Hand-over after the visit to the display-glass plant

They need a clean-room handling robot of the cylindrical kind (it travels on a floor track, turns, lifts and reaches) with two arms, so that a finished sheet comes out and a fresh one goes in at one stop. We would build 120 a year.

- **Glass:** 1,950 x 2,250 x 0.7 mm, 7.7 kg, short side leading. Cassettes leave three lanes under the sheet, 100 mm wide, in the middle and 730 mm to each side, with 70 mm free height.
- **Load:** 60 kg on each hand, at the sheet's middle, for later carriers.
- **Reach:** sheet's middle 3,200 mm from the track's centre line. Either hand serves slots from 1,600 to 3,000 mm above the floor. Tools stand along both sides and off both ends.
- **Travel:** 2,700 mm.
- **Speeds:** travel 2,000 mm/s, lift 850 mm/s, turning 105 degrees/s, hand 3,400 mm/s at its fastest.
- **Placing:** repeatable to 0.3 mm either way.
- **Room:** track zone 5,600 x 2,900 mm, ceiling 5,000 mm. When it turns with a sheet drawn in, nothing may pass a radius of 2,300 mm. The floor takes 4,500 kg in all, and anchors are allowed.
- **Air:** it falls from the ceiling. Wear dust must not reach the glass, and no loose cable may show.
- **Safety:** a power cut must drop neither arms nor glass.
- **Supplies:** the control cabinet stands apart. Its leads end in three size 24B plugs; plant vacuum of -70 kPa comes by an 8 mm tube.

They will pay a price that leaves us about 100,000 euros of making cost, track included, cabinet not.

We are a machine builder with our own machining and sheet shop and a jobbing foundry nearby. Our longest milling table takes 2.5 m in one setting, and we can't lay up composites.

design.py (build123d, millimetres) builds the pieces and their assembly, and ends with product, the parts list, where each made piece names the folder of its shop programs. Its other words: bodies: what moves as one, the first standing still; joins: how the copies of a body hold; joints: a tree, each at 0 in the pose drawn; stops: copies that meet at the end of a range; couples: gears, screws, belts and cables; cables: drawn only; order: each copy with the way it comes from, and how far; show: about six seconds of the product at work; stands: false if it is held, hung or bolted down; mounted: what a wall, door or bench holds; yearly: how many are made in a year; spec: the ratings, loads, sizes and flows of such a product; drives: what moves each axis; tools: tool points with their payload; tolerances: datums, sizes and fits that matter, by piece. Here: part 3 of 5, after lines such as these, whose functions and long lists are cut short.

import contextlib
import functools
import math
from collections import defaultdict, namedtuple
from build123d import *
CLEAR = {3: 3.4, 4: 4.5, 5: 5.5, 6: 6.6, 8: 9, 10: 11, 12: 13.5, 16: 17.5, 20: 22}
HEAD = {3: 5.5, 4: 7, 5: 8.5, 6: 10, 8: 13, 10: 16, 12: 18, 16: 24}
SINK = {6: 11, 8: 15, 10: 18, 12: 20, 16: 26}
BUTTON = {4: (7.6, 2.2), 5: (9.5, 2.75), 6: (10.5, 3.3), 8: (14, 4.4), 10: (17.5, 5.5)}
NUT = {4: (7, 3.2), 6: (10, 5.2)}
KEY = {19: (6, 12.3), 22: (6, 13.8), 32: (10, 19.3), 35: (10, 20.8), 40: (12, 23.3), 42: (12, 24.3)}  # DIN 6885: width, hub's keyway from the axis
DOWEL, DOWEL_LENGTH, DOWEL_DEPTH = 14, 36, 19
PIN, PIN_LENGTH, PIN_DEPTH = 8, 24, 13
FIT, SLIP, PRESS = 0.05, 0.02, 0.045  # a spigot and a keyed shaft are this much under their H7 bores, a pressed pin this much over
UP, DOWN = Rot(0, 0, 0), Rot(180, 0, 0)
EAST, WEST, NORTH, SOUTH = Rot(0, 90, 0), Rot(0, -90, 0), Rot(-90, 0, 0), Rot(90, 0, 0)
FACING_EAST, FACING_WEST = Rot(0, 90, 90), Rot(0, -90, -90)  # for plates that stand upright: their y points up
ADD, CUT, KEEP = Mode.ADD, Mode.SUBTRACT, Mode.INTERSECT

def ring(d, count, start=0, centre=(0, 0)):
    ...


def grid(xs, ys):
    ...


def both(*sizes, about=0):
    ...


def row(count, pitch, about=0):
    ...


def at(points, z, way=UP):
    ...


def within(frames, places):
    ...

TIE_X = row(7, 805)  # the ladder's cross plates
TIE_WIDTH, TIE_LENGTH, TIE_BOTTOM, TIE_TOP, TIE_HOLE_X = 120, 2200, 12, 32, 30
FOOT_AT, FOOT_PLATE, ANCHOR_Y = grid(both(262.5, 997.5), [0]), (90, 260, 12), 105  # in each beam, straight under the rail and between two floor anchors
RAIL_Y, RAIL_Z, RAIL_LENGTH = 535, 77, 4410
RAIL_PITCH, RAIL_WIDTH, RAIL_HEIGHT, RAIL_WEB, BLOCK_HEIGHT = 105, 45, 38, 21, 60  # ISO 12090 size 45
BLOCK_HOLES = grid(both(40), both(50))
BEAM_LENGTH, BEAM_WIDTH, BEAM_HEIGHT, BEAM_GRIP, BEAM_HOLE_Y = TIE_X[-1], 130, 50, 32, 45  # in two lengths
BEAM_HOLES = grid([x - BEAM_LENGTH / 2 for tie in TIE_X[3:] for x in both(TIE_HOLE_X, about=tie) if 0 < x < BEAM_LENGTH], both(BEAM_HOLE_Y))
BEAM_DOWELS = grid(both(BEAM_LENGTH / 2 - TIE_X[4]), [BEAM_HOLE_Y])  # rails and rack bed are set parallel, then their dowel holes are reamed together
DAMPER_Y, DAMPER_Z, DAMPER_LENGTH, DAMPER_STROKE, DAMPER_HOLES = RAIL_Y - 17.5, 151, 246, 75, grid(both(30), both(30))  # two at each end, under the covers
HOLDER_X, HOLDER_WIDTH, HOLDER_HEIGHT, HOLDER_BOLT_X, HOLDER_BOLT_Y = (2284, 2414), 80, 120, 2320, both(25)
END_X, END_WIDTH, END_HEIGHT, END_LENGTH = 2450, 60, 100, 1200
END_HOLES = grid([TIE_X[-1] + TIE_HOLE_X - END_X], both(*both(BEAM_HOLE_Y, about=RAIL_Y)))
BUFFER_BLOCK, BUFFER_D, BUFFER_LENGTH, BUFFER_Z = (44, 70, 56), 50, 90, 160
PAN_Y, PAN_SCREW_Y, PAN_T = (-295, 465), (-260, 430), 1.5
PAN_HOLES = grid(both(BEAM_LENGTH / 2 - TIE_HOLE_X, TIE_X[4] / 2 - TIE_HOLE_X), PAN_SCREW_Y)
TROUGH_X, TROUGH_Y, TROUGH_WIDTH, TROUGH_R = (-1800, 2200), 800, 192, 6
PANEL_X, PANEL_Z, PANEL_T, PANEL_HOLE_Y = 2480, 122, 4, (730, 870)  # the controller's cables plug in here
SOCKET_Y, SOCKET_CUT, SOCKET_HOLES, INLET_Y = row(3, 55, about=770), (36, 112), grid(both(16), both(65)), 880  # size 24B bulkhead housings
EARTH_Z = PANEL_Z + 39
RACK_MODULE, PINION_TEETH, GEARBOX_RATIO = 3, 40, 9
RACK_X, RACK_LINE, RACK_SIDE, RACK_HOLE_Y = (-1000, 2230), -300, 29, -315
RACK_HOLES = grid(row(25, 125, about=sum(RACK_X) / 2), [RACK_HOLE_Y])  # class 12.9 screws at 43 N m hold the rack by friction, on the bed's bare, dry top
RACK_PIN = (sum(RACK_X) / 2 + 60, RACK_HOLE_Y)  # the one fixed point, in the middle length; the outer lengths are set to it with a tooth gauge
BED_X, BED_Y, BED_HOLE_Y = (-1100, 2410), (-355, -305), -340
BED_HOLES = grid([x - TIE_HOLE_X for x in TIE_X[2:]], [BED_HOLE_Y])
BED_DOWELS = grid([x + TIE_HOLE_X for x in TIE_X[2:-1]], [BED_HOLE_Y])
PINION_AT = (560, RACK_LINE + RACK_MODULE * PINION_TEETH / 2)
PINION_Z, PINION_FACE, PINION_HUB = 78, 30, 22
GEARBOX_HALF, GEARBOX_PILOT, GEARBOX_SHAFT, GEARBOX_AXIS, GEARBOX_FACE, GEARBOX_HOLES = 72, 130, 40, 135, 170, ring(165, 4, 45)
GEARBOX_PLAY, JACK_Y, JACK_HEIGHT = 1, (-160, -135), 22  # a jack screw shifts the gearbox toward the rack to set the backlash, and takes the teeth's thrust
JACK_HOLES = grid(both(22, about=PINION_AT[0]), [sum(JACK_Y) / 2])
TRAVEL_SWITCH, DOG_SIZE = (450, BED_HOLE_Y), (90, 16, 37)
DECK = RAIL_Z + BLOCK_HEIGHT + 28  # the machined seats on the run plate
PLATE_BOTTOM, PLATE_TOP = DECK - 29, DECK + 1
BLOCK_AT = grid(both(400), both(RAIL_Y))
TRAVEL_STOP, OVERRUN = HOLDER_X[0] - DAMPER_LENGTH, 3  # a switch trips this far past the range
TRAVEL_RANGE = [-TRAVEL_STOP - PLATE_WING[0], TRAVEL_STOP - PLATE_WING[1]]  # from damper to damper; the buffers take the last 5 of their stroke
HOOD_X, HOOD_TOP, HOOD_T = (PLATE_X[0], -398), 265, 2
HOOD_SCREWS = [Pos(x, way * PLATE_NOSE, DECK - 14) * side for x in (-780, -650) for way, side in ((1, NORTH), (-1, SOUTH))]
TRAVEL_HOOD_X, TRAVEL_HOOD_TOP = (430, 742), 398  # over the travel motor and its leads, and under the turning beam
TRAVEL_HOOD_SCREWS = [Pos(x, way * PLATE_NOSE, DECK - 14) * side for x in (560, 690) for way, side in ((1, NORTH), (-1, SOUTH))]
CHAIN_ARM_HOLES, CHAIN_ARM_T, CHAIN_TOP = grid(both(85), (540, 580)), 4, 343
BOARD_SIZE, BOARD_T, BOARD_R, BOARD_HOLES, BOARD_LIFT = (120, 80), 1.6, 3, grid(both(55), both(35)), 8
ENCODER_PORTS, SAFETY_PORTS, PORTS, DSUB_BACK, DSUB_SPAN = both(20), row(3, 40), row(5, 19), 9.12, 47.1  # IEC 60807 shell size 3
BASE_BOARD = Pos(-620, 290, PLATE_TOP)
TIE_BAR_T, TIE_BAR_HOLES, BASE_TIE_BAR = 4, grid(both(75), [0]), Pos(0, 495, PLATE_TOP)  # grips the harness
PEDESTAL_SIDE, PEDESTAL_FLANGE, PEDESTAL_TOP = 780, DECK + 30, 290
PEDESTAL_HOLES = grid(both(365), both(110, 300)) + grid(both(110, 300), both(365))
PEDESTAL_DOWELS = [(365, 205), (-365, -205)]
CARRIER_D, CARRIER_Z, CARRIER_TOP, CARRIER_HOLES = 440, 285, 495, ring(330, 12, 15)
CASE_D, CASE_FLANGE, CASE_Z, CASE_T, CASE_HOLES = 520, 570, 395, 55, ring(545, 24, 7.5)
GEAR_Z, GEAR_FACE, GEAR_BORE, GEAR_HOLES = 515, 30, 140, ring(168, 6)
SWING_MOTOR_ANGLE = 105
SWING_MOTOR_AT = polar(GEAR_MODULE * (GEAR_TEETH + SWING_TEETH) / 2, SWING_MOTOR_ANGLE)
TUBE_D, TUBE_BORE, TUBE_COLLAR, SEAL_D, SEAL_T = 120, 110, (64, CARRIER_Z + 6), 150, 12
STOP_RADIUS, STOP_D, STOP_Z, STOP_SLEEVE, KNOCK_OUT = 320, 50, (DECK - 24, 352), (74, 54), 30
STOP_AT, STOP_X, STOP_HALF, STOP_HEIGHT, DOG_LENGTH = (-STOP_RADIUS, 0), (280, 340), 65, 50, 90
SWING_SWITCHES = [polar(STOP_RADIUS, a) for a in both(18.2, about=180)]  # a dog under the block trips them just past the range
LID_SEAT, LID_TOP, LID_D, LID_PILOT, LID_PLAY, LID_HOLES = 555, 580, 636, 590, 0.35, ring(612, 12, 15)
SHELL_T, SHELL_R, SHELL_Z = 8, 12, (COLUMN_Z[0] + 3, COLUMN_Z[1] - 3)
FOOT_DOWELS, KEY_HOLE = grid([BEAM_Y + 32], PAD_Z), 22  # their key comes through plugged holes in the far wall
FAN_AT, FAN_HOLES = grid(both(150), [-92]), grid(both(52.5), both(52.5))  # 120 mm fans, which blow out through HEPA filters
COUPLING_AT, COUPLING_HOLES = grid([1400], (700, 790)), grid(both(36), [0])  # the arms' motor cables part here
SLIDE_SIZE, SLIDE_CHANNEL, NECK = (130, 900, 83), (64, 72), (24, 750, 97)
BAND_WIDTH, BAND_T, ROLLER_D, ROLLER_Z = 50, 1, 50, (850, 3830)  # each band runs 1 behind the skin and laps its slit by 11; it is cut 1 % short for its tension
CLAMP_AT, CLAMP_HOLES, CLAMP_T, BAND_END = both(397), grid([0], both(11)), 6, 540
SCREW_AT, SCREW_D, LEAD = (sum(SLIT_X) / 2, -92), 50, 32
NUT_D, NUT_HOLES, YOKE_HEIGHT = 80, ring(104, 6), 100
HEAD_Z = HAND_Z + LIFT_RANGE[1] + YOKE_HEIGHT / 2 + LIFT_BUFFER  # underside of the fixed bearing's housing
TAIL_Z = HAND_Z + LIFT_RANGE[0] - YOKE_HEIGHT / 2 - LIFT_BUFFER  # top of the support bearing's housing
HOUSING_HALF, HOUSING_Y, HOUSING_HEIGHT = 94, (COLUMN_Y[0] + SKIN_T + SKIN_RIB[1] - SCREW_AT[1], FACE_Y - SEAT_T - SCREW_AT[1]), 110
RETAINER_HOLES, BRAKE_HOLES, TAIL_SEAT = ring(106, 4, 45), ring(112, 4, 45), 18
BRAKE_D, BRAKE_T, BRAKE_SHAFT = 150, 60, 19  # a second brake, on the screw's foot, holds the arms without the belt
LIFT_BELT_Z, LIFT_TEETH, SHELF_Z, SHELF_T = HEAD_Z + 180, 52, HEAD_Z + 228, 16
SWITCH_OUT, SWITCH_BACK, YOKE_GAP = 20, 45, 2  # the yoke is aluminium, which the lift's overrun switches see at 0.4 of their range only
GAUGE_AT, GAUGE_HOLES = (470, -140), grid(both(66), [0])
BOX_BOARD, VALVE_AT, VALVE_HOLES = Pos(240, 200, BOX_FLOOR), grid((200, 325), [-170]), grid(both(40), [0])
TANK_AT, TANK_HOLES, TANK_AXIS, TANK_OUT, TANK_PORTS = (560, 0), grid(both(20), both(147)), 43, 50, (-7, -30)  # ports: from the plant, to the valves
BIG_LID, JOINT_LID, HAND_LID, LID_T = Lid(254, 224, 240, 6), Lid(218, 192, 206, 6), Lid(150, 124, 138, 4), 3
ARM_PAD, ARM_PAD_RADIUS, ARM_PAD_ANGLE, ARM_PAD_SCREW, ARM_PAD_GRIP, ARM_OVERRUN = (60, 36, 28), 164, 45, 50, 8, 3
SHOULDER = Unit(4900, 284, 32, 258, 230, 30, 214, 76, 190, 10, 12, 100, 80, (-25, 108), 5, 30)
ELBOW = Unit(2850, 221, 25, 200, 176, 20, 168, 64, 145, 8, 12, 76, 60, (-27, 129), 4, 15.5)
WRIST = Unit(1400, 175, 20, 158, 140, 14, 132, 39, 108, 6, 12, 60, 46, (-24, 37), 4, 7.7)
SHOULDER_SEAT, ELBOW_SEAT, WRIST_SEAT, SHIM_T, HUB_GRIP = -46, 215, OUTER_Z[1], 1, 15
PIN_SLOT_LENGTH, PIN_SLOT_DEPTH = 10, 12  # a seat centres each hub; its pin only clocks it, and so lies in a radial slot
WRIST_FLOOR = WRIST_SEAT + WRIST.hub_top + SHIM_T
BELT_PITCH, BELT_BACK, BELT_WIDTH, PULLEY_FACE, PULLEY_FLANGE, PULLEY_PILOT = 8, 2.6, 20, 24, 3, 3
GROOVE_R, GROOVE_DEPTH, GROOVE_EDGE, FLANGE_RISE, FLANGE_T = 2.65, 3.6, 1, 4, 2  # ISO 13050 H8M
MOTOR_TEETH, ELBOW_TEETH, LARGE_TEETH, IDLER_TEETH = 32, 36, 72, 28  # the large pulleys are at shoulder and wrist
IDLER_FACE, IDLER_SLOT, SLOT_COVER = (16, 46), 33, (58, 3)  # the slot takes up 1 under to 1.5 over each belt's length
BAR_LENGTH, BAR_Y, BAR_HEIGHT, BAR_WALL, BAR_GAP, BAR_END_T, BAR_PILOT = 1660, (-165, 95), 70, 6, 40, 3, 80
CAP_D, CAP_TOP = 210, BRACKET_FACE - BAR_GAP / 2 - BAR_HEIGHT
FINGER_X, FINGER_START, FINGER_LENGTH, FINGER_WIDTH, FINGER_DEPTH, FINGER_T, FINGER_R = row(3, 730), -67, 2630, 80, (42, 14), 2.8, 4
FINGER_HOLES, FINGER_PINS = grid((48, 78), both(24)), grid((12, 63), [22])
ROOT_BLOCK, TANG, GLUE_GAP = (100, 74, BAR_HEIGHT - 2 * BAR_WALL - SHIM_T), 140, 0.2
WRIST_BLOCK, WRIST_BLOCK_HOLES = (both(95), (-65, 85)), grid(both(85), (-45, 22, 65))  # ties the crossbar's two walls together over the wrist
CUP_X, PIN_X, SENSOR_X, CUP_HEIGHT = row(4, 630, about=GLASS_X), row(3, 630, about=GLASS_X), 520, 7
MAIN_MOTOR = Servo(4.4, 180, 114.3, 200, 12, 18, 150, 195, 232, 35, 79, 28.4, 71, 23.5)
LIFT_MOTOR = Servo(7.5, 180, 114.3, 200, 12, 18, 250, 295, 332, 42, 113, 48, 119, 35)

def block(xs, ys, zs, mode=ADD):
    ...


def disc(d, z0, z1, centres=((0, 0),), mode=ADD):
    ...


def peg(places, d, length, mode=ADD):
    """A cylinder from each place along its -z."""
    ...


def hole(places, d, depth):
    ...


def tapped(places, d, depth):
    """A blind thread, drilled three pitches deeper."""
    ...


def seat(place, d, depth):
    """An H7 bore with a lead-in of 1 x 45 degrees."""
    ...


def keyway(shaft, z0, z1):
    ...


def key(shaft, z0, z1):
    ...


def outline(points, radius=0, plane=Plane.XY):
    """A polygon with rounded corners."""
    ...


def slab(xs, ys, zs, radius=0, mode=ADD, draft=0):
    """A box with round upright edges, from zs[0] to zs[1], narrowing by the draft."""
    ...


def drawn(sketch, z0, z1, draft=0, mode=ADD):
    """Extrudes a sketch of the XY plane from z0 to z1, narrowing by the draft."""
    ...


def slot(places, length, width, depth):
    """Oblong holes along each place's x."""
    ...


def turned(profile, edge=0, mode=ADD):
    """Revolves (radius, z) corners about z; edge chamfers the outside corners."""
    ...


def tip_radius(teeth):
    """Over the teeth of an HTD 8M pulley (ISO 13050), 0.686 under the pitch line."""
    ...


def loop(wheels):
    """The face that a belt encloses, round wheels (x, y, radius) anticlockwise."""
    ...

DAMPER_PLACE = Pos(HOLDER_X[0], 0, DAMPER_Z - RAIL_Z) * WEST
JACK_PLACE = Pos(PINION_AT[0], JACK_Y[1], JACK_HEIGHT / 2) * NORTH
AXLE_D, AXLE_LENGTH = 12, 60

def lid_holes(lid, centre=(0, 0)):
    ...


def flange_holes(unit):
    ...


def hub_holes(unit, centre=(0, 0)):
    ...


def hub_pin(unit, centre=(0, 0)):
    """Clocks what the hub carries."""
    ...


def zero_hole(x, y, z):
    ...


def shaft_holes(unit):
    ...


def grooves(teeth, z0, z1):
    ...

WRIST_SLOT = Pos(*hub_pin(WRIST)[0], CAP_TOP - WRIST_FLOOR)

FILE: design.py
def make_wrist_cap():
    """Its skirt hides the wrist unit; z = 0 on the shim."""
    top, skirt, pilot = CAP_TOP - WRIST_FLOOR, WRIST_SEAT + 4 - WRIST_FLOOR, BAR_PILOT / 2 - FIT
    with BuildPart() as part:
        turned([(30, 0), (WRIST.hub / 2, 0), (WRIST.hub / 2, -6), (CAP_D / 2 - 8, -6), (CAP_D / 2 - 8, skirt), (CAP_D / 2, skirt),
                (CAP_D / 2, top), (pilot, top), (pilot, top + 5), (30, top + 5)], 1)
        hole(at(hub_holes(WRIST), top), CLEAR[WRIST.screw], top)
        slot([WRIST_SLOT], PIN_SLOT_LENGTH, PIN, top)
        zero_hole(0, -CAP_D / 2, skirt + 12)
    return part.part


BAR_R, WINDOW = 9, (ROOT_BLOCK[1] + 8, BAR_HEIGHT - 2 * BAR_WALL)


def bar_section(inset, plane=Plane.YZ):
    (front, back), top = BAR_Y, BAR_HEIGHT - inset
    return outline([(front + inset, inset), (back - inset, inset), (back - inset, top), (front + inset, top)], BAR_R - inset, plane)


FINGER_PLACES = [Pos(x, FINGER_START, BAR_HEIGHT - BAR_WALL) * Rot(0, 0, -90) * DOWN for x in FINGER_X]
FINGER_SCREWS = at(FINGER_HOLES, -BAR_WALL, DOWN) + at(FINGER_HOLES, BAR_HEIGHT - BAR_WALL)


def crossbar(hanging):
    """A tube with the wrist on its top (hanging) or its underside; each finger's root is screwed to both walls and pinned to the upper."""
    wrist, other = (Pos(0, 0, BAR_HEIGHT), DOWN)[::1 if hanging else -1]
    top = BAR_HEIGHT - BAR_WALL
    with BuildPart() as part:
        extrude(bar_section(0), amount=BAR_LENGTH / 2 - BAR_END_T, both=True)
        extrude(bar_section(BAR_WALL), amount=BAR_LENGTH, both=True, mode=CUT)
        for x in FINGER_X:
            half, low = WINDOW[0] / 2, top - WINDOW[1]
            window = outline([(x - half, low), (x + half, low), (x + half, top), (x - half, top)], 3.5, Plane.XZ.offset(-BAR_Y[0]))
            extrude(window, amount=-BAR_R - 1, mode=CUT)
        hole(within(FINGER_PLACES, FINGER_SCREWS) + within([other], at([(x, y * (-1 if hanging else 1)) for x, y in WRIST_BLOCK_HOLES], 0)), CLEAR[8], BAR_WALL)
        hole(within(FINGER_PLACES, at(FINGER_PINS, -BAR_WALL, DOWN)) + within([wrist], at(hub_pin(WRIST), 0)), PIN, BAR_WALL)
        seat(wrist, BAR_PILOT, BAR_WALL)
        hole(within([wrist], at(hub_holes(WRIST), 0)), CLEAR[WRIST.screw], BAR_WALL)
        hole([other], HAND_LID.opening, BAR_WALL)
        hole(within([other], at(lid_holes(HAND_LID), 0)), 4, BAR_WALL)
    return part.part


def make_lower_crossbar():
    return crossbar(False)


def make_upper_crossbar():
    return crossbar(True)


def make_crossbar_end():
    with BuildPart() as part:
        extrude(bar_section(0, Plane.XY), amount=BAR_END_T)
        slot([Pos(sum(BAR_Y) / 2, BAR_HEIGHT / 2, BAR_END_T)], 120, 26, BAR_END_T)
    return part.part


WRIST_SINK, WRIST_PIN, HOSE_Z, ROOT_BORE = 7, 7.5, 26, 22  # the wrist's pin stands so deep in the hub, and reaches through the cap into the crossbar


def make_wrist_block():
    """z = 0 on the wall that lies on the wrist; hoses and leads branch in its bore."""
    (xs, ys), high = WRIST_BLOCK, ROOT_BLOCK[2]
    with BuildPart() as part:
        block(xs, ys, (0, high))
        disc(50, 0, high, mode=CUT)
        hole([Pos(xs[1], 0, high / 2) * EAST, Pos(xs[0], 0, high / 2) * WEST], 17, xs[1])
        hole([Pos(0, ys[0], high / 2) * SOUTH], 17, -ys[0])
        hole(at(hub_holes(WRIST), high), CLEAR[WRIST.screw], high)
        hole(at(hub_holes(WRIST), high), SINK[WRIST.screw], WRIST_SINK)
        tapped(at(WRIST_BLOCK_HOLES, high), 8, 16)
    return part.part


def make_wrist_block_shim():
    """Chosen to fill the crossbar's height."""
    with BuildPart() as part:
        slab(*WRIST_BLOCK, (0, SHIM_T), 3)
        disc(HAND_LID.opening, 0, SHIM_T, mode=CUT)
        hole(at(WRIST_BLOCK_HOLES, SHIM_T), CLEAR[8], SHIM_T)
    return part.part


def make_finger_root():
    """Lies on its top, along x; the finger is glued on its tang."""
    (long, wide, high), inset = ROOT_BLOCK, FINGER_T + GLUE_GAP
    with BuildPart() as part:
        block((0, long), both(wide / 2), (0, high))
        block((long, long + TANG), both(wide / 2), (inset, FINGER_DEPTH[0] - inset))
        tapped(at(FINGER_HOLES, high) + at(FINGER_HOLES, 0, DOWN), 8, 16)
        hole(at(FINGER_PINS, 0, DOWN), PIN, PIN_LENGTH - BAR_WALL + 1)
        hole([Pos(0, 0, FINGER_DEPTH[0] / 2) * WEST], ROOT_BORE, long + TANG)
    return part.part


def make_root_shim():
    """Chosen to fill the crossbar's height."""
    with BuildPart() as part:
        slab((0, ROOT_BLOCK[0]), both(ROOT_BLOCK[1] / 2), (0, SHIM_T), 3)
        hole(at(FINGER_HOLES, SHIM_T), CLEAR[8], SHIM_T)
    return part.part


def make_junction_board():
    """A node on the signal trunk: 5 V and a backup cell for two encoders, three safety switches in series, and five ports for sensors, valves and fans; ports that a place doesn't need stay spare."""
    with BuildPart() as part:
        slab(both(BOARD_SIZE[0] / 2), both(BOARD_SIZE[1] / 2), (0, BOARD_T), BOARD_R)
        hole(at(BOARD_HOLES + grid(both(BOARD_SIZE[0] / 2 - DSUB_BACK), both(DSUB_SPAN / 2)), BOARD_T), 3.2, BOARD_T)
    return part.part


# Bought parts, modelled simply

def hexagon(flats, z0, z1, mode=ADD):
    with BuildSketch(mode=Mode.PRIVATE) as sketch:
        RegularPolygon(flats / 2, 6, major_radius=False)
    drawn(sketch.sketch, z0, z1, mode=mode)


def shank(d, length):
    tip = min(0.12 * d, 0.6)
    return [(0, -length), (d / 2 - tip, -length), (d / 2, tip - length), (d / 2, 0)]


def make_cap_screw(d, length):
    with BuildPart() as part:
        turned(shank(d, length) + [(HEAD[d] / 2, 0), (HEAD[d] / 2, 0.9 * d), (HEAD[d] / 2 - 0.1 * d, d), (0, d)])
        hexagon(0.8 * d, 0.45 * d, d, CUT)
    return part.part


def make_button_screw(d, length):
    r, high = BUTTON[d][0] / 2, BUTTON[d][1]
    with BuildPart() as part:
        turned(shank(d, length) + [(r, 0), (r, 0.15 * high), (0.9 * r, 0.4 * high), (0.42 * r, high), (0, high)])
        hexagon(0.6 * d, 0.4 * high, high, CUT)
    return part.part


def make_set_screw(d, length):
    with BuildPart() as part:
        turned(shank(d, length) + [(0, 0)])
        hexagon(d / 2, -0.39 * length, 0, CUT)
    return part.part


def make_nut(d):
    with BuildPart() as part:
        hexagon(NUT[d][0], 0, NUT[d][1])
        disc(d, 0, NUT[d][1], mode=CUT)
    return part.part


def make_ring(bore, outside, high):
    with BuildPart() as part:
        disc(outside, 0, high)
        disc(bore, 0, high, mode=CUT)
    return part.part


def make_dowel(d, length):
    with BuildPart() as part:
        turned([(0, 0), (d / 2, 0), (d / 2, length), (0, length)], d / 10)
    return part.part


def make_spacer(d, length):
    with BuildPart() as part:
        hexagon(HEAD[d], 0, length)
        disc(d, -2 * d, 0)
        hole([Pos(0, 0, length)], d, 2 * d)
    return part.part


FOOT_HEIGHT = 54


def make_levelling_foot():
    """Its stud turns in the floor plate, which holds it down; a thin nut locks it under the beam."""
    long, wide, t = FOOT_PLATE
    with BuildPart() as part:
        slab(both(long / 2), both(wide / 2), (0, t), 20)
        hexagon(24, t, t + 8)
        turned([(0, t), (10, t), (10, FOOT_HEIGHT - 1), (9, FOOT_HEIGHT), (0, FOOT_HEIGHT)])
        hexagon(30, TIE_TOP - 10, TIE_TOP)
        disc(CLEAR[16], 0, t, grid([0], both(ANCHOR_Y)), CUT)
    return part.part


def rail_section(gap):
    half, waist = RAIL_WIDTH / 2 + gap, RAIL_WIDTH / 2 - 5.5 + gap
    side = [(half, 0), (half, 14), (waist, 19.5), (waist, 24.5), (half, 30), (half, RAIL_HEIGHT + gap)]
    return outline(side + [(-y, z) for y, z in side[::-1]], 0, Plane.YZ)


def rail_holes(length):
    return grid(row(length // RAIL_PITCH, RAIL_PITCH), [0])


def make_rail(length):
    with BuildPart() as part:
        extrude(rail_section(0), amount=length / 2, both=True)
        hole(at(rail_holes(length), RAIL_HEIGHT), CLEAR[12], RAIL_HEIGHT)
        hole(at(rail_holes(length), RAIL_HEIGHT), SINK[12], RAIL_HEIGHT - RAIL_WEB)
    return part.part


def make_guide_block():
    with BuildPart() as part:
        block(both(69.5), both(42), (9.5, BLOCK_HEIGHT - 1))
        block(both(49), both(60), (RAIL_HEIGHT, BLOCK_HEIGHT))
        extrude(rail_section(FIT), amount=70, both=True, mode=CUT)
        hole(at(BLOCK_HOLES, BLOCK_HEIGHT), 12, BLOCK_HEIGHT - RAIL_HEIGHT)
    return part.part


def make_buffer(d, length, stud):
    with BuildPart() as part:
        turned([(0, 0), (d / 2, 0), (d / 2, length), (0, length)], d / 10)
        disc(stud, -1.75 * stud, 0)
    return part.part


def make_arm_buffer():
    """It is struck at x = 0; its screw bears on a steel collar, which is drawn in one with it"""
    long, wide, high = ARM_PAD
    with BuildPart() as part:
        slab((0, long), both(wide / 2), (0, high), 3)
        hole([Pos(ARM_PAD_SCREW, 0, high)], CLEAR[5], high)
        hole([Pos(ARM_PAD_SCREW, 0, high)], SINK[6], high - ARM_PAD_GRIP)
    return part.part


DAMPER_FLANGE_T = 14


def make_damper():
    """Drawn at rest, in one with its rod"""
    body, button = DAMPER_LENGTH - DAMPER_STROKE - 15, DAMPER_LENGTH - 12
    with BuildPart() as part:
        slab(both(38), both(38), (0, DAMPER_FLANGE_T), 6)
        turned([(0, 0), (22.5, 0), (22.5, body), (7, body), (7, button), (17.5, button), (17.5, DAMPER_LENGTH), (0, DAMPER_LENGTH)], 1)
        hole(at(DAMPER_HOLES, DAMPER_FLANGE_T), CLEAR[8], DAMPER_FLANGE_T)
    return part.part


RACK_WEB = 20


def make_rack():
    """Three lengths butted end to end, drawn as one"""
    pitch, slope, tip, root = math.pi * RACK_MODULE, math.tan(math.radians(20)), RACK_MODULE, -1.25 * RACK_MODULE
    gaps = [PINION_AT[0] + k * pitch for k in range(-400, 400) if RACK_X[0] + pitch / 2 < PINION_AT[0] + k * pitch < RACK_X[1] - pitch / 2]
    teeth = [(x + way * (pitch / 4 + y * slope), RACK_LINE + y) for x in gaps for way, y in ((-1, tip), (-1, root), (1, root), (1, tip))]
    front, back = RACK_LINE + tip, RACK_LINE + tip - RACK_SIDE
    with BuildPart() as part:
        drawn(outline([(RACK_X[0], back), (RACK_X[0], front), *teeth, (RACK_X[1], front), (RACK_X[1], back)]), 0, RACK_SIDE)
        hole(at(RACK_HOLES, RACK_SIDE), CLEAR[8], RACK_SIDE)
        hole(at(RACK_HOLES, RACK_SIDE), SINK[8], RACK_SIDE - RACK_WEB)
        hole(at([RACK_PIN], RACK_SIDE), PIN, RACK_SIDE)
    return part.part


def motor_holes(motor):
    return ring(motor.circle, 4, 45)


COLLAR, PLUG_OUT = 6, 25  # a motor's shaft has its shoulder this far from the flange
END_THREAD, END_WASHER = 36, (17, 56, 5)  # DIN 332 M16 and ISO 7094: they hold the lift motor's pulley up


def rotor_profile(motor, gap):
    neck, core = motor.shaft / 2 + 3 + gap, 0.28 * motor.side + 10 * gap
    return [(neck, -COLLAR), (neck, 30 - gap), (core, 30 - gap), (core, motor.stator - 25 + gap), (neck, motor.stator - 25 + gap),
            (neck, motor.brake + gap), (4 + gap, motor.brake + gap), (4 + gap, motor.brake + 15 + gap), (0, motor.brake + 15 + gap)]

def make_stator(motor):
    flats = motor.side / 2 - 3
    with BuildPart() as part:
        slab(both(motor.side / 2), both(motor.side / 2), (0, motor.flange_t), 10)
        turned([(0, -4), (motor.pilot / 2 - FIT, -4), (motor.pilot / 2 - FIT, 2), (0, 2)], 0.5)
        drawn(outline(ring(2 * flats / math.cos(math.pi / 8), 8, 22.5)), motor.flange_t, motor.stator)
        peg([Pos(flats + PLUG_OUT, 0, motor.stator - 25) * EAST], 34, PLUG_OUT)
        hole(at(motor_holes(motor), motor.flange_t), CLEAR[motor.screw], motor.flange_t)
        turned([(0, -COLLAR)] + rotor_profile(motor, FIT), mode=CUT)
    return part.part


def make_rotor(motor):
    r = (motor.shaft - SLIP) / 2
    with BuildPart() as part:
        turned([(0, -motor.reach), (r - 0.5, -motor.reach), (r, 0.5 - motor.reach), (r, -COLLAR)] + rotor_profile(motor, 0))
        key(motor.shaft, 3 - motor.reach, -COLLAR - 3)
        if motor == LIFT_MOTOR:
            hole([Pos(0, 0, -motor.reach) * DOWN], 16, END_THREAD)
    return part.part


def make_brake(motor):
    return make_ring(motor.shaft + 6 + 2 * FIT, motor.side - 14, motor.brake - motor.stator)


def make_encoder(motor):
    r, high = 0.3 * motor.side, motor.encoder - motor.brake
    with BuildPart() as part:
        turned([(0, 0), (r, 0), (r, high), (0, high)], 2)
        peg([Pos(r + 12, 0, high / 2) * EAST], 20, 16)
        disc(motor.shaft + 7, 0, 1, mode=CUT)
        disc(8 + 2 * FIT, 0, 16, mode=CUT)
    return part.part


GEARBOX_INPUT = Pos(0, GEARBOX_FACE, GEARBOX_AXIS) * NORTH
PINION_SEAT, GEARBOX_CORE = PINION_Z + PINION_FACE + PINION_HUB - DECK, 28


def gearbox_output_profile(gap):
    r = GEARBOX_CORE + gap
    return [(r, PINION_SEAT), (r, 20 - gap), (45 + gap, 20 - gap), (45 + gap, 55 + gap), (r, 55 + gap), (r, GEARBOX_AXIS + 35 + gap), (0, GEARBOX_AXIS + 35 + gap)]


def gearbox_input_profile(gap):
    end, r = GEARBOX_CORE + 1 - GEARBOX_FACE - gap, 30 + gap
    return [(0, end), (r, end), (r, -110 - gap), (r + 8, -110 - gap), (r + 8, -90 + gap), (r, -90 + gap), (r, -COLLAR + gap), (0, -COLLAR + gap)]


def make_gearbox_case():
    with BuildPart() as room:
        turned(gearbox_input_profile(FIT))
    with BuildPart() as part:
        slab(both(GEARBOX_HALF), both(GEARBOX_HALF), (0, 20), 14)
        turned([(0, -12), (GEARBOX_PILOT / 2 - FIT, -12), (GEARBOX_PILOT / 2 - FIT, 70), (0, 70)], 1)
        slab(both(68), both(68), both(68, about=GEARBOX_AXIS), 12)
        peg([GEARBOX_INPUT], 120, GEARBOX_FACE - 60)
        block(both(MAIN_MOTOR.side / 2), (GEARBOX_FACE - 22, GEARBOX_FACE), both(MAIN_MOTOR.side / 2, about=GEARBOX_AXIS))
        hole(at(GEARBOX_HOLES, 20), 10, 20)
        hole(within([GEARBOX_INPUT], at(motor_holes(MAIN_MOTOR), 0)), 12, 22)
        hole([GEARBOX_INPUT], MAIN_MOTOR.pilot, COLLAR)
        turned([(0, PINION_SEAT)] + gearbox_output_profile(FIT), mode=CUT)
        add(GEARBOX_INPUT * room.part, mode=CUT)
    return part.part


def make_gearbox_output():
    r, end = (GEARBOX_SHAFT - SLIP) / 2, PINION_Z + 1 - DECK
    with BuildPart() as part:
        turned([(0, end), (r - 0.5, end), (r, end + 0.5), (r, PINION_SEAT)] + gearbox_output_profile(0))
        key(GEARBOX_SHAFT, end + 3, PINION_SEAT - 3)
    return part.part


def make_gearbox_input():
    with BuildPart() as part:
        turned(gearbox_input_profile(0))
        disc(MAIN_MOTOR.shaft, -MAIN_MOTOR.reach - 2, 0, mode=CUT)
        keyway(MAIN_MOTOR.shaft, -MAIN_MOTOR.reach - 2, 0)
    return part.part


CARRIER_SINK, O_RING_Z, FACE_RING, FACE_GROOVE = 16, 378, (360, 3), 2.4


def main_bearings(gap):
    """The carrier's outside, with the races of the two angular main bearings."""
    r = CARRIER_D / 2 - FIT + gap
    return [(r, 335), (r + 12, 350), (r, 365), (r, 430), (r + 12, 445), (r, 460)]


def input_sleeve(gap):
    r = 76 + gap
    return [(r, 360 - gap), (r + 14, 360 - gap), (r + 14, 430 + gap), (r, 430 + gap)]


def make_reducer_carrier():
    r, bore, inner = CARRIER_D / 2 - FIT, 76 + FIT, FACE_RING[0] / 2 - 0.5
    with BuildPart() as part:
        turned([(bore, CARRIER_Z), (r - 1, CARRIER_Z), (r, CARRIER_Z + 1), *main_bearings(0), (r, CARRIER_TOP), (bore, CARRIER_TOP), *input_sleeve(FIT)[::-1]])
        disc(2 * bore + 2, TUBE_COLLAR[1] + FIT, CARRIER_Z + 14)
        disc(TUBE_D + 2, CARRIER_Z, CARRIER_Z + 14, mode=CUT)
        turned([(inner, CARRIER_Z), (inner + 4, CARRIER_Z), (inner + 4, CARRIER_Z + FACE_GROOVE), (inner, CARRIER_Z + FACE_GROOVE)], mode=CUT)
        hole(at(CARRIER_HOLES, CARRIER_TOP), CLEAR[16], CARRIER_TOP - CARRIER_Z)
        hole(at(CARRIER_HOLES, CARRIER_TOP), SINK[16], CARRIER_SINK)
    return part.part


def make_reducer_case():
    r, bore, top = CASE_D / 2 - FIT, CARRIER_D / 2, CASE_Z + CASE_T
    groove = [(r, O_RING_Z - 2.95), (256, O_RING_Z - 2.95), (256, O_RING_Z + 2.95), (r, O_RING_Z + 2.95)]
    with BuildPart() as part:
        turned([(bore, 320), (r - 2, 320), (r, 322), *groove, (r, CASE_Z), (CASE_FLANGE / 2, CASE_Z), (CASE_FLANGE / 2, top), (r, top), (r, 470), (bore, 470), *main_bearings(FIT)[::-1]])
        hole(at(CASE_HOLES, top), CLEAR[12], CASE_T)
    return part.part


def make_reducer_input():
    bore, spigot = TUBE_D / 2 + 3, GEAR_BORE / 2 - FIT
    with BuildPart() as part:
        turned([(bore, 300), (76, 300), *input_sleeve(0), (76, CARRIER_TOP + 1), (96, CARRIER_TOP + 1), (96, GEAR_Z), (spigot, GEAR_Z), (spigot, GEAR_Z + 10), (bore, GEAR_Z + 10)])
        hole(at(GEAR_HOLES, GEAR_Z), 8, GEAR_Z - CARRIER_TOP - 1)
    return part.part


def make_o_ring(bore, cord):
    with BuildPart() as part:
        Torus((bore + cord) / 2, cord / 2)
    return part.part


def make_grease_nipple():
    with BuildPart() as part:
        turned(shank(6, 5.5) + [(2.3, 0), (2.3, 6), (3.25, 8), (2, 10.5), (0, 10.5)])
        hexagon(8, 0, 3)
    return part.part


def make_breather():
    with BuildPart() as part:
        turned(shank(6, 5.5) + [(4.5, 0), (4.5, 12), (0, 12)])
        hexagon(10, 0, 4)
    return part.part


def make_proximity_switch():
    with BuildPart() as part:
        turned([(0, -SWITCH_BACK), (9, -SWITCH_BACK), (9, SWITCH_OUT), (0, SWITCH_OUT)], 0.5)
        hexagon(24, 0, 4)
    return part.part


BEARING_Z, TAIL_BEARING_Z, BRAKE_Z, LIFT_PULLEY = HEAD_Z + HOUSING_HEIGHT - 40, TAIL_Z - 16, TAIL_Z - HOUSING_HEIGHT, (-30, 30, 55)
NUT_FLANGE, LOCKNUT_T, SCREW_END, LIFT_SET_Z = 18, 22, 32, 43
THRUST_BEARING, TAIL_BEARING = (40, 90, 20, 60), (25, 52, 15, 36)


def make_ball_screw():
    r, seat_z, top = SCREW_D / 2, LIFT_BELT_Z + LIFT_PULLEY[0], LIFT_BELT_Z + LIFT_PULLEY[2]
    end, foot = (BRAKE_SHAFT - SLIP) / 2, BRAKE_Z - BRAKE_T + 5
    with BuildPart() as part:
        turned([(0, foot), (end, foot), (end, BRAKE_Z), (12, BRAKE_Z), (12, TAIL_BEARING_Z - 4), (12.5, TAIL_BEARING_Z - 2), (12.5, TAIL_BEARING_Z + 15), (16, TAIL_BEARING_Z + 15), (16, TAIL_Z + 10), (r, TAIL_Z + 10),
                (r, BEARING_Z), (20, BEARING_Z), (20, seat_z - 12), (19, seat_z - 12), (19, seat_z), (SCREW_END / 2, seat_z), (SCREW_END / 2, top), (0, top)], 0.5)
        key(SCREW_END, seat_z + 3, top - 3)
        key(BRAKE_SHAFT, foot + 3, BRAKE_Z - 3)
    return part.part


def brake_rotor_profile(gap):
    """The hub, and the friction disc that slides on its splines."""
    hub, r = 20 + gap, 48 + gap
    return [(hub, -2), (hub, -12 + gap), (r, -12 + gap), (r, -22 - gap), (hub, -22 - gap), (hub, 5 - BRAKE_T)]


def make_screw_brake():
    with BuildPart() as part:
        turned([(20 + FIT, 0), *brake_rotor_profile(FIT)[1:-1], (20 + FIT, -BRAKE_T), (BRAKE_D / 2, -BRAKE_T), (BRAKE_D / 2, 0)])
        hole(at(BRAKE_HOLES, 0), CLEAR[8], BRAKE_T)
    return part.part


def make_screw_brake_rotor():
    with BuildPart() as part:
        turned([(BRAKE_SHAFT / 2, 5 - BRAKE_T), (BRAKE_SHAFT / 2, -2), *brake_rotor_profile(0)])
        keyway(BRAKE_SHAFT, -BRAKE_T, 0)
    return part.part


def make_ball_nut():
    r, bore = NUT_D / 2 - FIT, SCREW_D / 2 + FIT
    with BuildPart() as part:
        turned([(bore, -NUT_FLANGE), (63, -NUT_FLANGE), (63, 0), (r, 0), (r, 115), (bore, 115)], 1)
        hole(at(NUT_HOLES, 0), CLEAR[10], NUT_FLANGE)
    return part.part


def make_bearing_ring(bore, outside, high, pitch, inner):
    """The balls, on their pitch circle, are drawn as a ridge of the inner ring"""
    r, back = (pitch / 2, bore / 2) if inner else (pitch / 2 + FIT, outside / 2)
    with BuildPart() as part:
        turned([(back, high), (back, 0), (r, 0), (r, high / 4), (r + high / 5, high / 2), (r, 3 * high / 4), (r, high)])
    return part.part


def make_lift_pulley(shaft, top, rim):
    """The screw's pulley has the flanges; the motor's has none, so that it slides down into the belt."""
    r, (low, high, _) = tip_radius(LIFT_TEETH), LIFT_PULLEY
    with BuildPart() as part:
        turned([(shaft / 2, low), (r, low), (r, high), (40, high), (40, top), (shaft / 2, top)])
        grooves(LIFT_TEETH, low, high)
        for z in (low, high - 2) if rim else ():
            turned([(40, z), (r + rim, z), (r + rim, z + 2), (40, z + 2)])
        keyway(shaft, low, top)
        hole([Pos(40, 0, LIFT_SET_Z) * EAST], 8, 40)
    return part.part


def make_belt(wheels, width):
    """Wheels as for loop(), at the belt's inside; its teeth are left out"""
    with BuildPart() as part:
        drawn(loop([(x, y, r + BELT_BACK) for x, y, r in wheels]), -width / 2, width / 2)
        drawn(loop(wheels), -width / 2, width / 2, mode=CUT)
    return part.part


def belt_wheels(teeth, far, idler=None):
    return [(0, 0, tip_radius(teeth[0])), (far, 0, tip_radius(teeth[1]))] + ([(*idler, tip_radius(IDLER_TEETH))] if idler else [])


def make_seal_band():
    """One punched end of a band, about its clamp. The rest runs round the rollers as the lift moves, and is drawn among the cables by its two edges"""
    with BuildPart() as part:
        block(both(BAND_WIDTH / 2), (NECK[1] / 2 + 1 - CLAMP_AT[1], BAND_END - CLAMP_AT[1]), (0, BAND_T))
        hole(at(CLAMP_HOLES, BAND_T), CLEAR[5], BAND_T)
    return part.part


def make_shoulder_screw():
    with BuildPart() as part:
        turned(shank(10, 16) + [(AXLE_D / 2, 0), (AXLE_D / 2, AXLE_LENGTH), (9, AXLE_LENGTH), (9, AXLE_LENGTH + 9), (0, AXLE_LENGTH + 9)])
        hexagon(6, AXLE_LENGTH + 4, AXLE_LENGTH + 9, CUT)
    return part.part


FAN_T, FILTER_T, EAR_T = 38, 35, 5


def make_fan():
    with BuildPart() as part:
        slab(both(60), both(60), (0, FAN_T), 6)
        disc(114, 0, FAN_T, mode=CUT)
        disc(44, 0, FAN_T)
        with Locations((0, 0, 1.5)), PolarLocations(39, 4):
            Box(38, 4, 3)
        with Locations((0, 0, 14)), PolarLocations(37, 7):
            Box(34, 22, 1.5, rotation=(35, 0, 0))
        hole(at(FAN_HOLES, FAN_T), CLEAR[4], FAN_T)
    return part.part


def make_fan_filter():
    with BuildPart() as part:
        slab(both(62), both(62), (0, EAR_T), 6)
        disc(122, EAR_T, FILTER_T)
        disc(114, 0, FILTER_T, mode=CUT)
        with Locations((0, 0, FILTER_T / 2)), GridLocations(12, 1, 9, 1):
            Box(2, 122, FILTER_T)
        turned([(61, EAR_T), (100, EAR_T), (100, FILTER_T), (61, FILTER_T)], mode=CUT)
        hole(at(FAN_HOLES, EAR_T), CLEAR[4], EAR_T)
    return part.part


def make_blanking_plug():
    """A thin-walled cap whose bead snaps in behind the column's wall."""
    r, bead = KEY_HOLE / 2 - 0.1, -SHELL_T - 0.1
    with BuildPart() as part:
        turned([(0, 0), (r - 1, 0), (r - 1, bead - 3), (r - 0.4, bead - 3), (r + 0.5, bead - 0.5), (r, bead), (r, 0), (r + 2, 0), (r + 2, 1.5), (0, 1.5)])
    return part.part


COUPLING_SIZE = (58, 60, 14)


def make_coupling():
    """A flat plug in its socket, drawn as one"""
    wide, long, high = COUPLING_SIZE
    with BuildPart() as part:
        slab(both(42), both(7), (0, EAR_T), 3)
        slab(both(wide / 2), both(long / 2), (0, high), 3)
        hole(at(COUPLING_HOLES, EAR_T), CLEAR[4], EAR_T)
    return part.part


def main_races(unit, gap):
    """The hub's outside in the case, with the races of its two angular main bearings."""
    r, low, high = unit.hub / 2 - FIT + gap, 6, unit.flange_t - 6
    return [(r, -gap), *((r + rise, z + along) for z in (low, high) for rise, along in ((0, -3), (3, 0), (0, 3)))]


def make_cycloid_case(unit):
    """With the ring of pins that the cycloid discs roll on."""
    bore, back, t = unit.shaft / 2 + FIT, unit.back / 2 - FIT, unit.flange_t
    with BuildPart() as part:
        turned([(bore, -unit.back_t), (back - 1, -unit.back_t), (back, 1 - unit.back_t), (back, 0), (unit.flange / 2, 0), (unit.flange / 2, t), (unit.hub / 2, t),
                *main_races(unit, FIT)[::-1], (bore, -FIT)])
        hole(at(flange_holes(unit), t), CLEAR[unit.screw], t)
    return part.part


def eccentrics(unit, gap):
    r = unit.shaft / 2 - FIT / 2 + gap
    return [(r, 4 - gap), (r + 8, 4 - gap), (r + 8, unit.flange_t + gap), (r, unit.flange_t + gap)]


def make_cycloid_hub(unit):
    """The carrier, drawn in one with its discs"""
    r, top = unit.hub / 2 - FIT, unit.hub_top
    room = eccentrics(unit, FIT)
    with BuildPart() as part:
        turned([(room[0][0], 0), *main_races(unit, 0), (r, top - 1), (r - 1, top), (room[0][0], top), *room[::-1]])
        hole(at(hub_holes(unit), top), unit.screw, 2.75 * unit.screw)
        hole(at(hub_pin(unit), top), PIN, PIN_DEPTH)
    return part.part


def shaft_threads(unit):
    """The ends of the hollow shaft that carry a pulley."""
    low, high = at(shaft_holes(unit), unit.ends[0], DOWN), at(shaft_holes(unit), unit.ends[1])
    return {SHOULDER: high, ELBOW: low + high, WRIST: low}[unit]


def make_cycloid_shaft(unit):
    bore, r = unit.bore / 2, unit.shaft / 2 - FIT / 2
    with BuildPart() as part:
        turned([(bore, unit.ends[0]), (r, unit.ends[0]), *eccentrics(unit, 0), (r, unit.ends[1]), (bore, unit.ends[1])], 0.5)
        hole(shaft_threads(unit), unit.pulley_screw, 15)
    return part.part


def make_idler_stud():
    low, high = IDLER_FACE[0] - FLANGE_T, IDLER_FACE[1] + FLANGE_T
    with BuildPart() as part:
        turned([(0, 0), (15, 0), (15, low - FIT), (8.5, low - FIT), (8.5, high + FIT), (12, high + FIT), (12, high + 3), (0, high + 3)])
        hole([DOWN], 10, 22)
    return part.part


def make_idler_roller():
    """Its teeth are left out"""
    (low, high), r, bore = IDLER_FACE, tip_radius(IDLER_TEETH), 8.5 + FIT
    with BuildPart() as part:
        turned([(bore, low - FLANGE_T), (r + FLANGE_RISE, low - FLANGE_T), (r + FLANGE_RISE, low), (r, low),
                (r, high), (r + FLANGE_RISE, high), (r + FLANGE_RISE, high + FLANGE_T), (bore, high + FLANGE_T)])
    return part.part


def make_vacuum_valve():
    with BuildPart() as part:
        slab(both(48), both(16), (0, EAR_T), 3)
        slab(both(32), both(16), (EAR_T, 70), 3)
        peg([Pos(0, 26, 25) * NORTH, Pos(0, 26, 52) * NORTH, Pos(0, -26, 25) * SOUTH, Pos(0, -26, 52) * SOUTH], 14, 10)  # supply, supply onward, hand, gauge
        hole(at(VALVE_HOLES, EAR_T), CLEAR[4], EAR_T)
    return part.part


def make_vacuum_tank():
    """Drawn in one with its foot plate, and with the check valve in its inlet"""
    with BuildPart() as part:
        slab(both(30), both(160), (0, EAR_T), 3)
        peg([Pos(0, 130, TANK_AXIS) * NORTH], 80, 260)
        peg([Pos(-TANK_OUT, y, TANK_AXIS) * WEST for y in TANK_PORTS], 14, 20)
        hole(at(TANK_HOLES, EAR_T), CLEAR[4], EAR_T)
    return part.part


def make_vacuum_gauge():
    with BuildPart() as part:
        slab(both(75), both(31), (0, EAR_T), 4)
        slab(both(55), both(23), (-35, 0), 3)
        block(both(48), both(17), (EAR_T - 1, EAR_T), CUT)
        hole(at(GAUGE_HOLES, EAR_T), CLEAR[4], EAR_T)
    return part.part


CUP_STEM, CUP_PORT_Z, FITTING_HALF, BARB, PAD_SEAT = 6.5, 7.5, 6, 8, 7


def make_finger():
    """Lies on its top, in its root's frame; the cups' fittings go in through the windows underneath. Its tip sinks 15 under the rated load."""
    start, taper, (deep, tip), t = ROOT_BLOCK[0], ROOT_BLOCK[0] + TANG + 40, FINGER_DEPTH, FINGER_T
    side = lambda inset: outline([(start, inset), (FINGER_LENGTH - inset, inset), (FINGER_LENGTH - inset, tip - inset), (taper, deep - inset), (start, deep - inset)], 0, Plane.XZ)
    with BuildPart() as part:
        extrude(side(0), amount=FINGER_WIDTH / 2, both=True)
        fillet([edge for edge in part.edges() if edge.bounding_box().size.X > TANG], FINGER_R)
        extrude(side(t), amount=FINGER_WIDTH / 2 - t, both=True, mode=CUT)
        hole(at(grid(CUP_X, [0]), t), CLEAR[5], t)
        hole(at(grid(PIN_X + [SENSOR_X], [18]), t), PAD_SEAT, t)
        slot(at(grid(CUP_X, [0]), deep), 40, 20, deep - t - 1)
    return part.part


def make_vacuum_cup():
    """Its ring tilts on a bellows, and so lies on the glass however that sags."""
    lip = CUP_HEIGHT - 1.5
    with BuildPart() as part:
        turned([(1.2, -CUP_STEM), (2.5, -CUP_STEM), (2.5, 0), (13, 0), (13, 2), (10.5, 3), (13, 4), (18, 4.5), (18, CUP_HEIGHT), (15, CUP_HEIGHT), (15, lip), (1.2, lip)])
    return part.part


def make_cup_fitting(barbs):
    """Under the finger's skin; the cup screws into it."""
    with BuildPart() as part:
        block(both(FITTING_HALF), both(FITTING_HALF), (FINGER_T, FINGER_T + 9))
        for way, side in ((-1, WEST), (1, EAST))[:barbs]:
            peg([Pos(way * (FITTING_HALF + BARB), 0, CUP_PORT_Z) * side], 3, BARB)
            hole([Pos(way * (FITTING_HALF + BARB), 0, CUP_PORT_Z) * side], 1.8, FITTING_HALF + BARB)
        hole([Pos(0, 0, FINGER_T) * DOWN], 5, 6)
    return part.part


def make_support_pad():
    neck, barb = PAD_SEAT / 2, PAD_SEAT / 2 + 0.8
    with BuildPart() as part:
        turned([(0, -6), (neck - 1, -6), (barb, -FINGER_T), (neck, -FINGER_T), (neck, 0), (7, 0), (7, CUP_HEIGHT - 2), (5, CUP_HEIGHT), (0, CUP_HEIGHT)])
    return part.part


def make_tube_bush(tube):
    r, bore = tube.d / 2, tube.d / 2 - tube.wall
    with BuildPart() as part:
        turned([(bore - 2, -10), (bore, -10), (bore, 0), (r, 0), (r, 2), (bore, 2), (bore - 2, 0)])
    return part.part


def make_glass_sensor():
    with BuildPart() as part:
        turned([(0, -12), (PAD_SEAT / 2 - FIT, -12), (PAD_SEAT / 2 - FIT, 0), (7, 0), (7, 3), (0, 3)], 0.5)
    return part.part


def make_socket():
    x, y = (size / 2 - 1 for size in SOCKET_CUT)
    with BuildPart() as part:
        slab(both(21.5), both(70), (0, EAR_T), 4)
        slab(both(21.5), both(y + 4), (EAR_T, 29), 4)
        block(both(x), both(y), (-20, 0))
        block(both(x), both(y - 3), (14, 29), CUT)
        hole(at(SOCKET_HOLES, EAR_T), CLEAR[4], EAR_T)
    return part.part


def make_earth_stud():
    with BuildPart() as part:
        disc(6, -12, 20)
        hexagon(10, 0, 6)
    return part.part


def make_tie_bar():
    with BuildPart() as part:
        slab(both(84), both(8), (0, TIE_BAR_T), 4)
        for x in row(7, 17):
            block(both(4, about=x), both(8), (TIE_BAR_T, 8.5))
        hole(at(TIE_BAR_HOLES, TIE_BAR_T), CLEAR[5], TIE_BAR_T)
    return part.part


def make_vacuum_inlet():
    with BuildPart() as part:
        disc(18, -18, 0)
        hexagon(22, 0, 12)
        disc(8, -18, 12, mode=CUT)
    return part.part


# Lay-out: every copy's place and body, in the order of assembly

PLACES, BODIES, JOINS, STEPS, SCREWS = defaultdict(list), defaultdict(list), [], [[]], {}
ABOVE, BELOW, RIGHT, LEFT, BEHIND, FRONT = (0, 0, 1), (0, 0, -1), (1, 0, 0), (-1, 0, 0), (0, 1, 0), (0, -1, 0)
HERE, HALF_TURN = [UP], Rot(0, 0, 180)


def last(name, back=0):
    return f"{name}-{len(PLACES[name]) - back}"


def point(place, local=(0, 0, 0)):
    return [round(v, 2) for v in (place * Pos(*local)).position]


def heading(place, local=ABOVE):
    return tuple(round(v, 5) + 0.0 for v in (place * Pos(*local)).position - place.position)


def fit(name, body, places, join=()):
    """Adds copies to a body, each joined as (how, other copy, ...), and gives their names."""
    names = []
    for place in places:
        PLACES[name].append(place)
        names.append(last(name))
        JOINS.extend([last(name), other, join[0]] for other in join[1:])
    BODIES[body] += names
    return names


def step(names, way, travel=100):
    """way: where they come from; or the moves from their place outward; or how a belt or band gets there."""
    how = {"in_place": way} if isinstance(way, str) else {"path": way} if isinstance(way, list) else {"from": way, "travel": travel}
    STEPS[-1].append({"put": names, **how})


def put(name, body, places, way=ABOVE, travel=100, join=()):
    step(fit(name, body, places, join), way, travel)


def put_in(name, body, places, travel, join=(), then=()):
    """Each copy comes along its own z; then: the further moves that take it outside."""
    for way in dict.fromkeys(map(heading, places)):
        put(name, body, [place for place in places if heading(place) == way], [[v * travel for v in way], *then] if then else way, travel, join)


def screw(kind, d, length, body, places, travel=None, then=()):
    name = f"{kind} screw M{d}x{length}"
    SCREWS[name] = {"Cap": "ISO4762", "Button": "ISO7380", "Set": "ISO4026"}[kind] + f" M{d}x{length}"
    put_in(name, body, places, travel or length + 5, then=then)


def set_screw(d, length, body, hub, shaft):
    """It bears on the key."""
    screw("Set", d, length, body, [hub * Pos(KEY[shaft][1] - 0.3 + length, 0, 0) * EAST], 30)


@contextlib.contextmanager
def group(name, way, travel=100):
    STEPS.append([])
    yield
    steps = STEPS.pop()
    STEPS[-1].append({"group": name, "steps": steps})
    step(["@" + name], way, travel)


def motor(name, body, rotor, place, sizes, turn=0):
    return (fit(f"{name} stator", body, [place]) + fit(f"{name} rotor", rotor, [place * Rot(0, 0, turn)])
            + fit(f"{name} brake", body, [place * Pos(0, 0, sizes.stator)]) + fit(f"{name} encoder", body, [place * Pos(0, 0, sizes.brake)]))


def board(body, place):
    put_in("Board spacer", body, within([place], at(BOARD_HOLES, 0)), 20)
    put_in("Junction board", body, [place * Pos(0, 0, BOARD_LIFT)], 100)
    screw("Cap", 3, 6, body, within([place], at(BOARD_HOLES, BOARD_LIFT + BOARD_T)))


def tie_bar(body, place, hanging=False):
    put("Tie bar", body, [place * Pos(0, 0, TIE_BAR_T) * DOWN if hanging else place], travel=260)
    screw("Button", 5, 10, body, within([place], at(TIE_BAR_HOLES, TIE_BAR_T)), 260)


def dowels(body, faces, seated_in, travel=40, then=()):
    put_in("Dowel", body, [face * Pos(0, 0, -DOWEL_LENGTH / 2) for face in faces], travel, ("press", seated_in), then)


def pins(body, faces, seated_in, sunk=PIN_LENGTH / 2):
    put_in("Locating pin", body, [face * Pos(0, 0, -sunk) for face in faces], 50, ("press", seated_in))


SIDES = (UP, HALF_TURN)
RAILS = [side * Pos(0, RAIL_Y, RAIL_Z) for side in SIDES]
PLUG_PANEL_X = Pos(PANEL_X, 0, PANEL_Z) * FACING_EAST


def lay_track():
    body = "track"
    put("Cross plate", body, at(grid(TIE_X, [0]), TIE_BOTTOM))
    for beam in within(SIDES, at(grid(both(BEAM_LENGTH / 2), [RAIL_Y]), TIE_TOP)):
        put("Track beam", body, [beam])
        screw("Cap", 12, 50, body, within([beam], at(BEAM_HOLES, BEAM_GRIP)), 80)
        put("Levelling foot", body, within([beam], at(FOOT_AT, -TIE_TOP)), BELOW, 80)
        put("Dowel", body, within([beam], at(BEAM_DOWELS, -DOWEL_LENGTH / 2)), join=("press", last("Track beam")))
    put("Travel rail", body, RAILS)
    screw("Cap", 12, 40, body, within(RAILS, at(rail_holes(RAIL_LENGTH), RAIL_WEB)), 70)
    for x in both(400):
        put("Guide block", "carriage", at(grid([x], both(RAIL_Y)), RAIL_Z), (math.copysign(1, x), 0, 0), RAIL_LENGTH / 2 - 300)
    for k, side in enumerate(SIDES):
        end = side * Pos(END_X, 0, TIE_TOP)
        with group(f"end member {k + 1}", ABOVE, 200):
            put("End member", body, [end])
            put("Buffer block", body, [end * Pos(0, 0, END_HEIGHT)], join=("weld", last("End member")))
        screw("Cap", 12, 120, body, within([end], at(END_HOLES, END_HEIGHT)))
        put_in("Travel buffer", body, [side * Pos(END_X - BUFFER_BLOCK[0] / 2, 0, BUFFER_Z) * WEST], 40)
        holders = within([side], at(grid([0], both(DAMPER_Y)), RAIL_Z))
        for holder, beam in zip(holders, ((3, 2), (1, 4))[k]):
            dowels(body, [holder * Pos(HOLDER_BOLT_X, 0, 0)], f"Track beam-{beam}")
        put("Damper holder", body, holders)
        screw("Cap", 12, 140, body, within(holders, at(grid([HOLDER_BOLT_X], HOLDER_BOLT_Y), HOLDER_HEIGHT)))
        put("Damper", body, within(holders, [DAMPER_PLACE]))
        screw("Cap", 8, 25, body, within(holders, within([DAMPER_PLACE], at(DAMPER_HOLES, DAMPER_FLANGE_T))))
    with group("rack bed", ABOVE):
        put("Rack bed", body, [Pos(0, 0, TIE_TOP)])
        dogs = [TRAVEL_SWITCH[0] + end + math.copysign(OVERRUN + DOG_SIZE[0] / 2, end) for end in TRAVEL_RANGE]
        put("Travel dog", body, at(grid(dogs, [BED_HOLE_Y]), RAIL_Z), join=("weld", "Rack bed-1"))
    screw("Cap", 10, 60, body, at(BED_HOLES, RAIL_Z))
    put("Dowel", body, at(BED_DOWELS, TIE_TOP - DOWEL_LENGTH / 2), join=("press", "Rack bed-1"))
    put("Rack", body, [Pos(0, 0, RAIL_Z)])
    pins(body, at([RACK_PIN], RAIL_Z), "Rack bed-1")
    screw("Cap", 8, 35, body, at(RACK_HOLES, RAIL_Z + RACK_WEB), 50)
    pans = at(grid(both(BEAM_LENGTH / 2), [0]), TIE_TOP)
    put("Floor pan", body, pans, travel=200)
    put("Chain trough", body, [Pos(0, TROUGH_Y, TIE_TOP)])
    screw("Button", 5, 10, body, within(pans, at(PAN_HOLES, PAN_T)) + at(grid(TIE_X[1:-1], [TROUGH_Y]), TIE_TOP + PAN_T))
    put("Plug panel", body, [Pos(0, 0, TIE_TOP)])
    screw("Cap", 8, 16, body, at(grid([TIE_X[-1]], PANEL_HOLE_Y), TIE_TOP + PANEL_T))
    sockets = within([PLUG_PANEL_X], at(grid(SOCKET_Y, [0]), 0))
    put_in("Socket", body, sockets, 60)
    screw("Cap", 4, 12, body, within(sockets, at(SOCKET_HOLES, EAR_T)), 40)
    put_in("Vacuum inlet", body, [PLUG_PANEL_X * Pos(INLET_Y, 0)], 40)
    earth = PLUG_PANEL_X * Pos(INLET_Y, EARTH_Z - PANEL_Z)
    put_in("Earth stud", body, [earth], 40)
    put_in("Nut M6", body, [earth * Pos(0, 0, -PANEL_T) * DOWN], 20)


GEARBOX = Pos(*PINION_AT, DECK)
TRAVEL_MOTOR = GEARBOX * GEARBOX_INPUT

def lay_carriage():
    body = "carriage"
    with group("run plate", ABOVE, 300):
        put("Run plate", body, HERE)
        put("Jack block", body, [Pos(0, 0, PLATE_TOP)])
        screw("Cap", 8, 35, body, at(JACK_HOLES, PLATE_TOP + JACK_HEIGHT))
        step(fit("Gearbox case", body, [GEARBOX]) + fit("Gearbox output", "travel pinion", [GEARBOX]) + fit("Gearbox input", "travel rotor", [TRAVEL_MOTOR]), ABOVE, 150)
        screw("Cap", 10, 45, body, within([Pos(*PINION_AT, PLATE_BOTTOM)], at(GEARBOX_HOLES, 0, DOWN)))
        screw("Set", 10, 40, body, [Pos(0, PINION_AT[1] + GEARBOX_HALF + 40 - JACK_Y[1], PLATE_TOP) * JACK_PLACE], 50, [[200, 0, 0], [0, 0, 100]])
        put("Travel pinion", "travel pinion", [Pos(*PINION_AT, PINION_Z)], BELOW)
        set_screw(8, 12, "travel pinion", GEARBOX * Pos(0, 0, PINION_SEAT - 9), GEARBOX_SHAFT)
        step(motor("Main motor", body, "travel rotor", TRAVEL_MOTOR, MAIN_MOTOR), BEHIND)
        screw("Cap", 12, 35, body, within([TRAVEL_MOTOR], at(motor_holes(MAIN_MOTOR), MAIN_MOTOR.flange_t)), 260)
        put_in("Proximity switch", body, [Pos(*TRAVEL_SWITCH, PLATE_BOTTOM) * DOWN], 60)
    screw("Cap", 12, 45, body, within(at(BLOCK_AT, PLATE_TOP), at(BLOCK_HOLES, 0)))
    put("Chain arm", body, [Pos(0, 0, PLATE_TOP)])
    screw("Cap", 8, 16, body, at(CHAIN_ARM_HOLES, PLATE_TOP + CHAIN_ARM_T))
    board(body, BASE_BOARD)
    tie_bar(body, BASE_TIE_BAR, True)
    put("Carriage hood", body, [Pos(0, 0, HOOD_TOP) * DOWN], travel=150)
    put("Travel hood", body, [Pos(0, 0, TRAVEL_HOOD_TOP) * DOWN], travel=280)
    screw("Button", 5, 10, body, [place * Pos(0, 0, HOOD_T) for place in HOOD_SCREWS + TRAVEL_HOOD_SCREWS])
    put("Pedestal", body, HERE, travel=300)
    screw("Cap", 12, 55, body, at(PEDESTAL_HOLES, PEDESTAL_FLANGE))
    dowels(body, at(PEDESTAL_DOWELS, DECK), "Run plate-1", 60)
    put_in("Proximity switch", body, at(SWING_SWITCHES, PEDESTAL_FLANGE), 60)
    put("Stop pin", body, at([STOP_AT], 0), join=("press", "Pedestal-1"))
    put("Stop sleeve", body, at([STOP_AT], STOP_Z[1] - 2 - STOP_SLEEVE[1]), join=("glue", "Stop pin-1"))
    put("Swing tube", body, HERE, join=("glue", "Pedestal-1"))
    put("Face O-ring", body, [Pos(0, 0, CARRIER_Z + FACE_GROOVE / 2)], travel=320)


GEAR_TURN = Rot(0, 0, SWING_MOTOR_ANGLE)
SWING_MOTOR = Pos(*SWING_MOTOR_AT, LID_TOP)
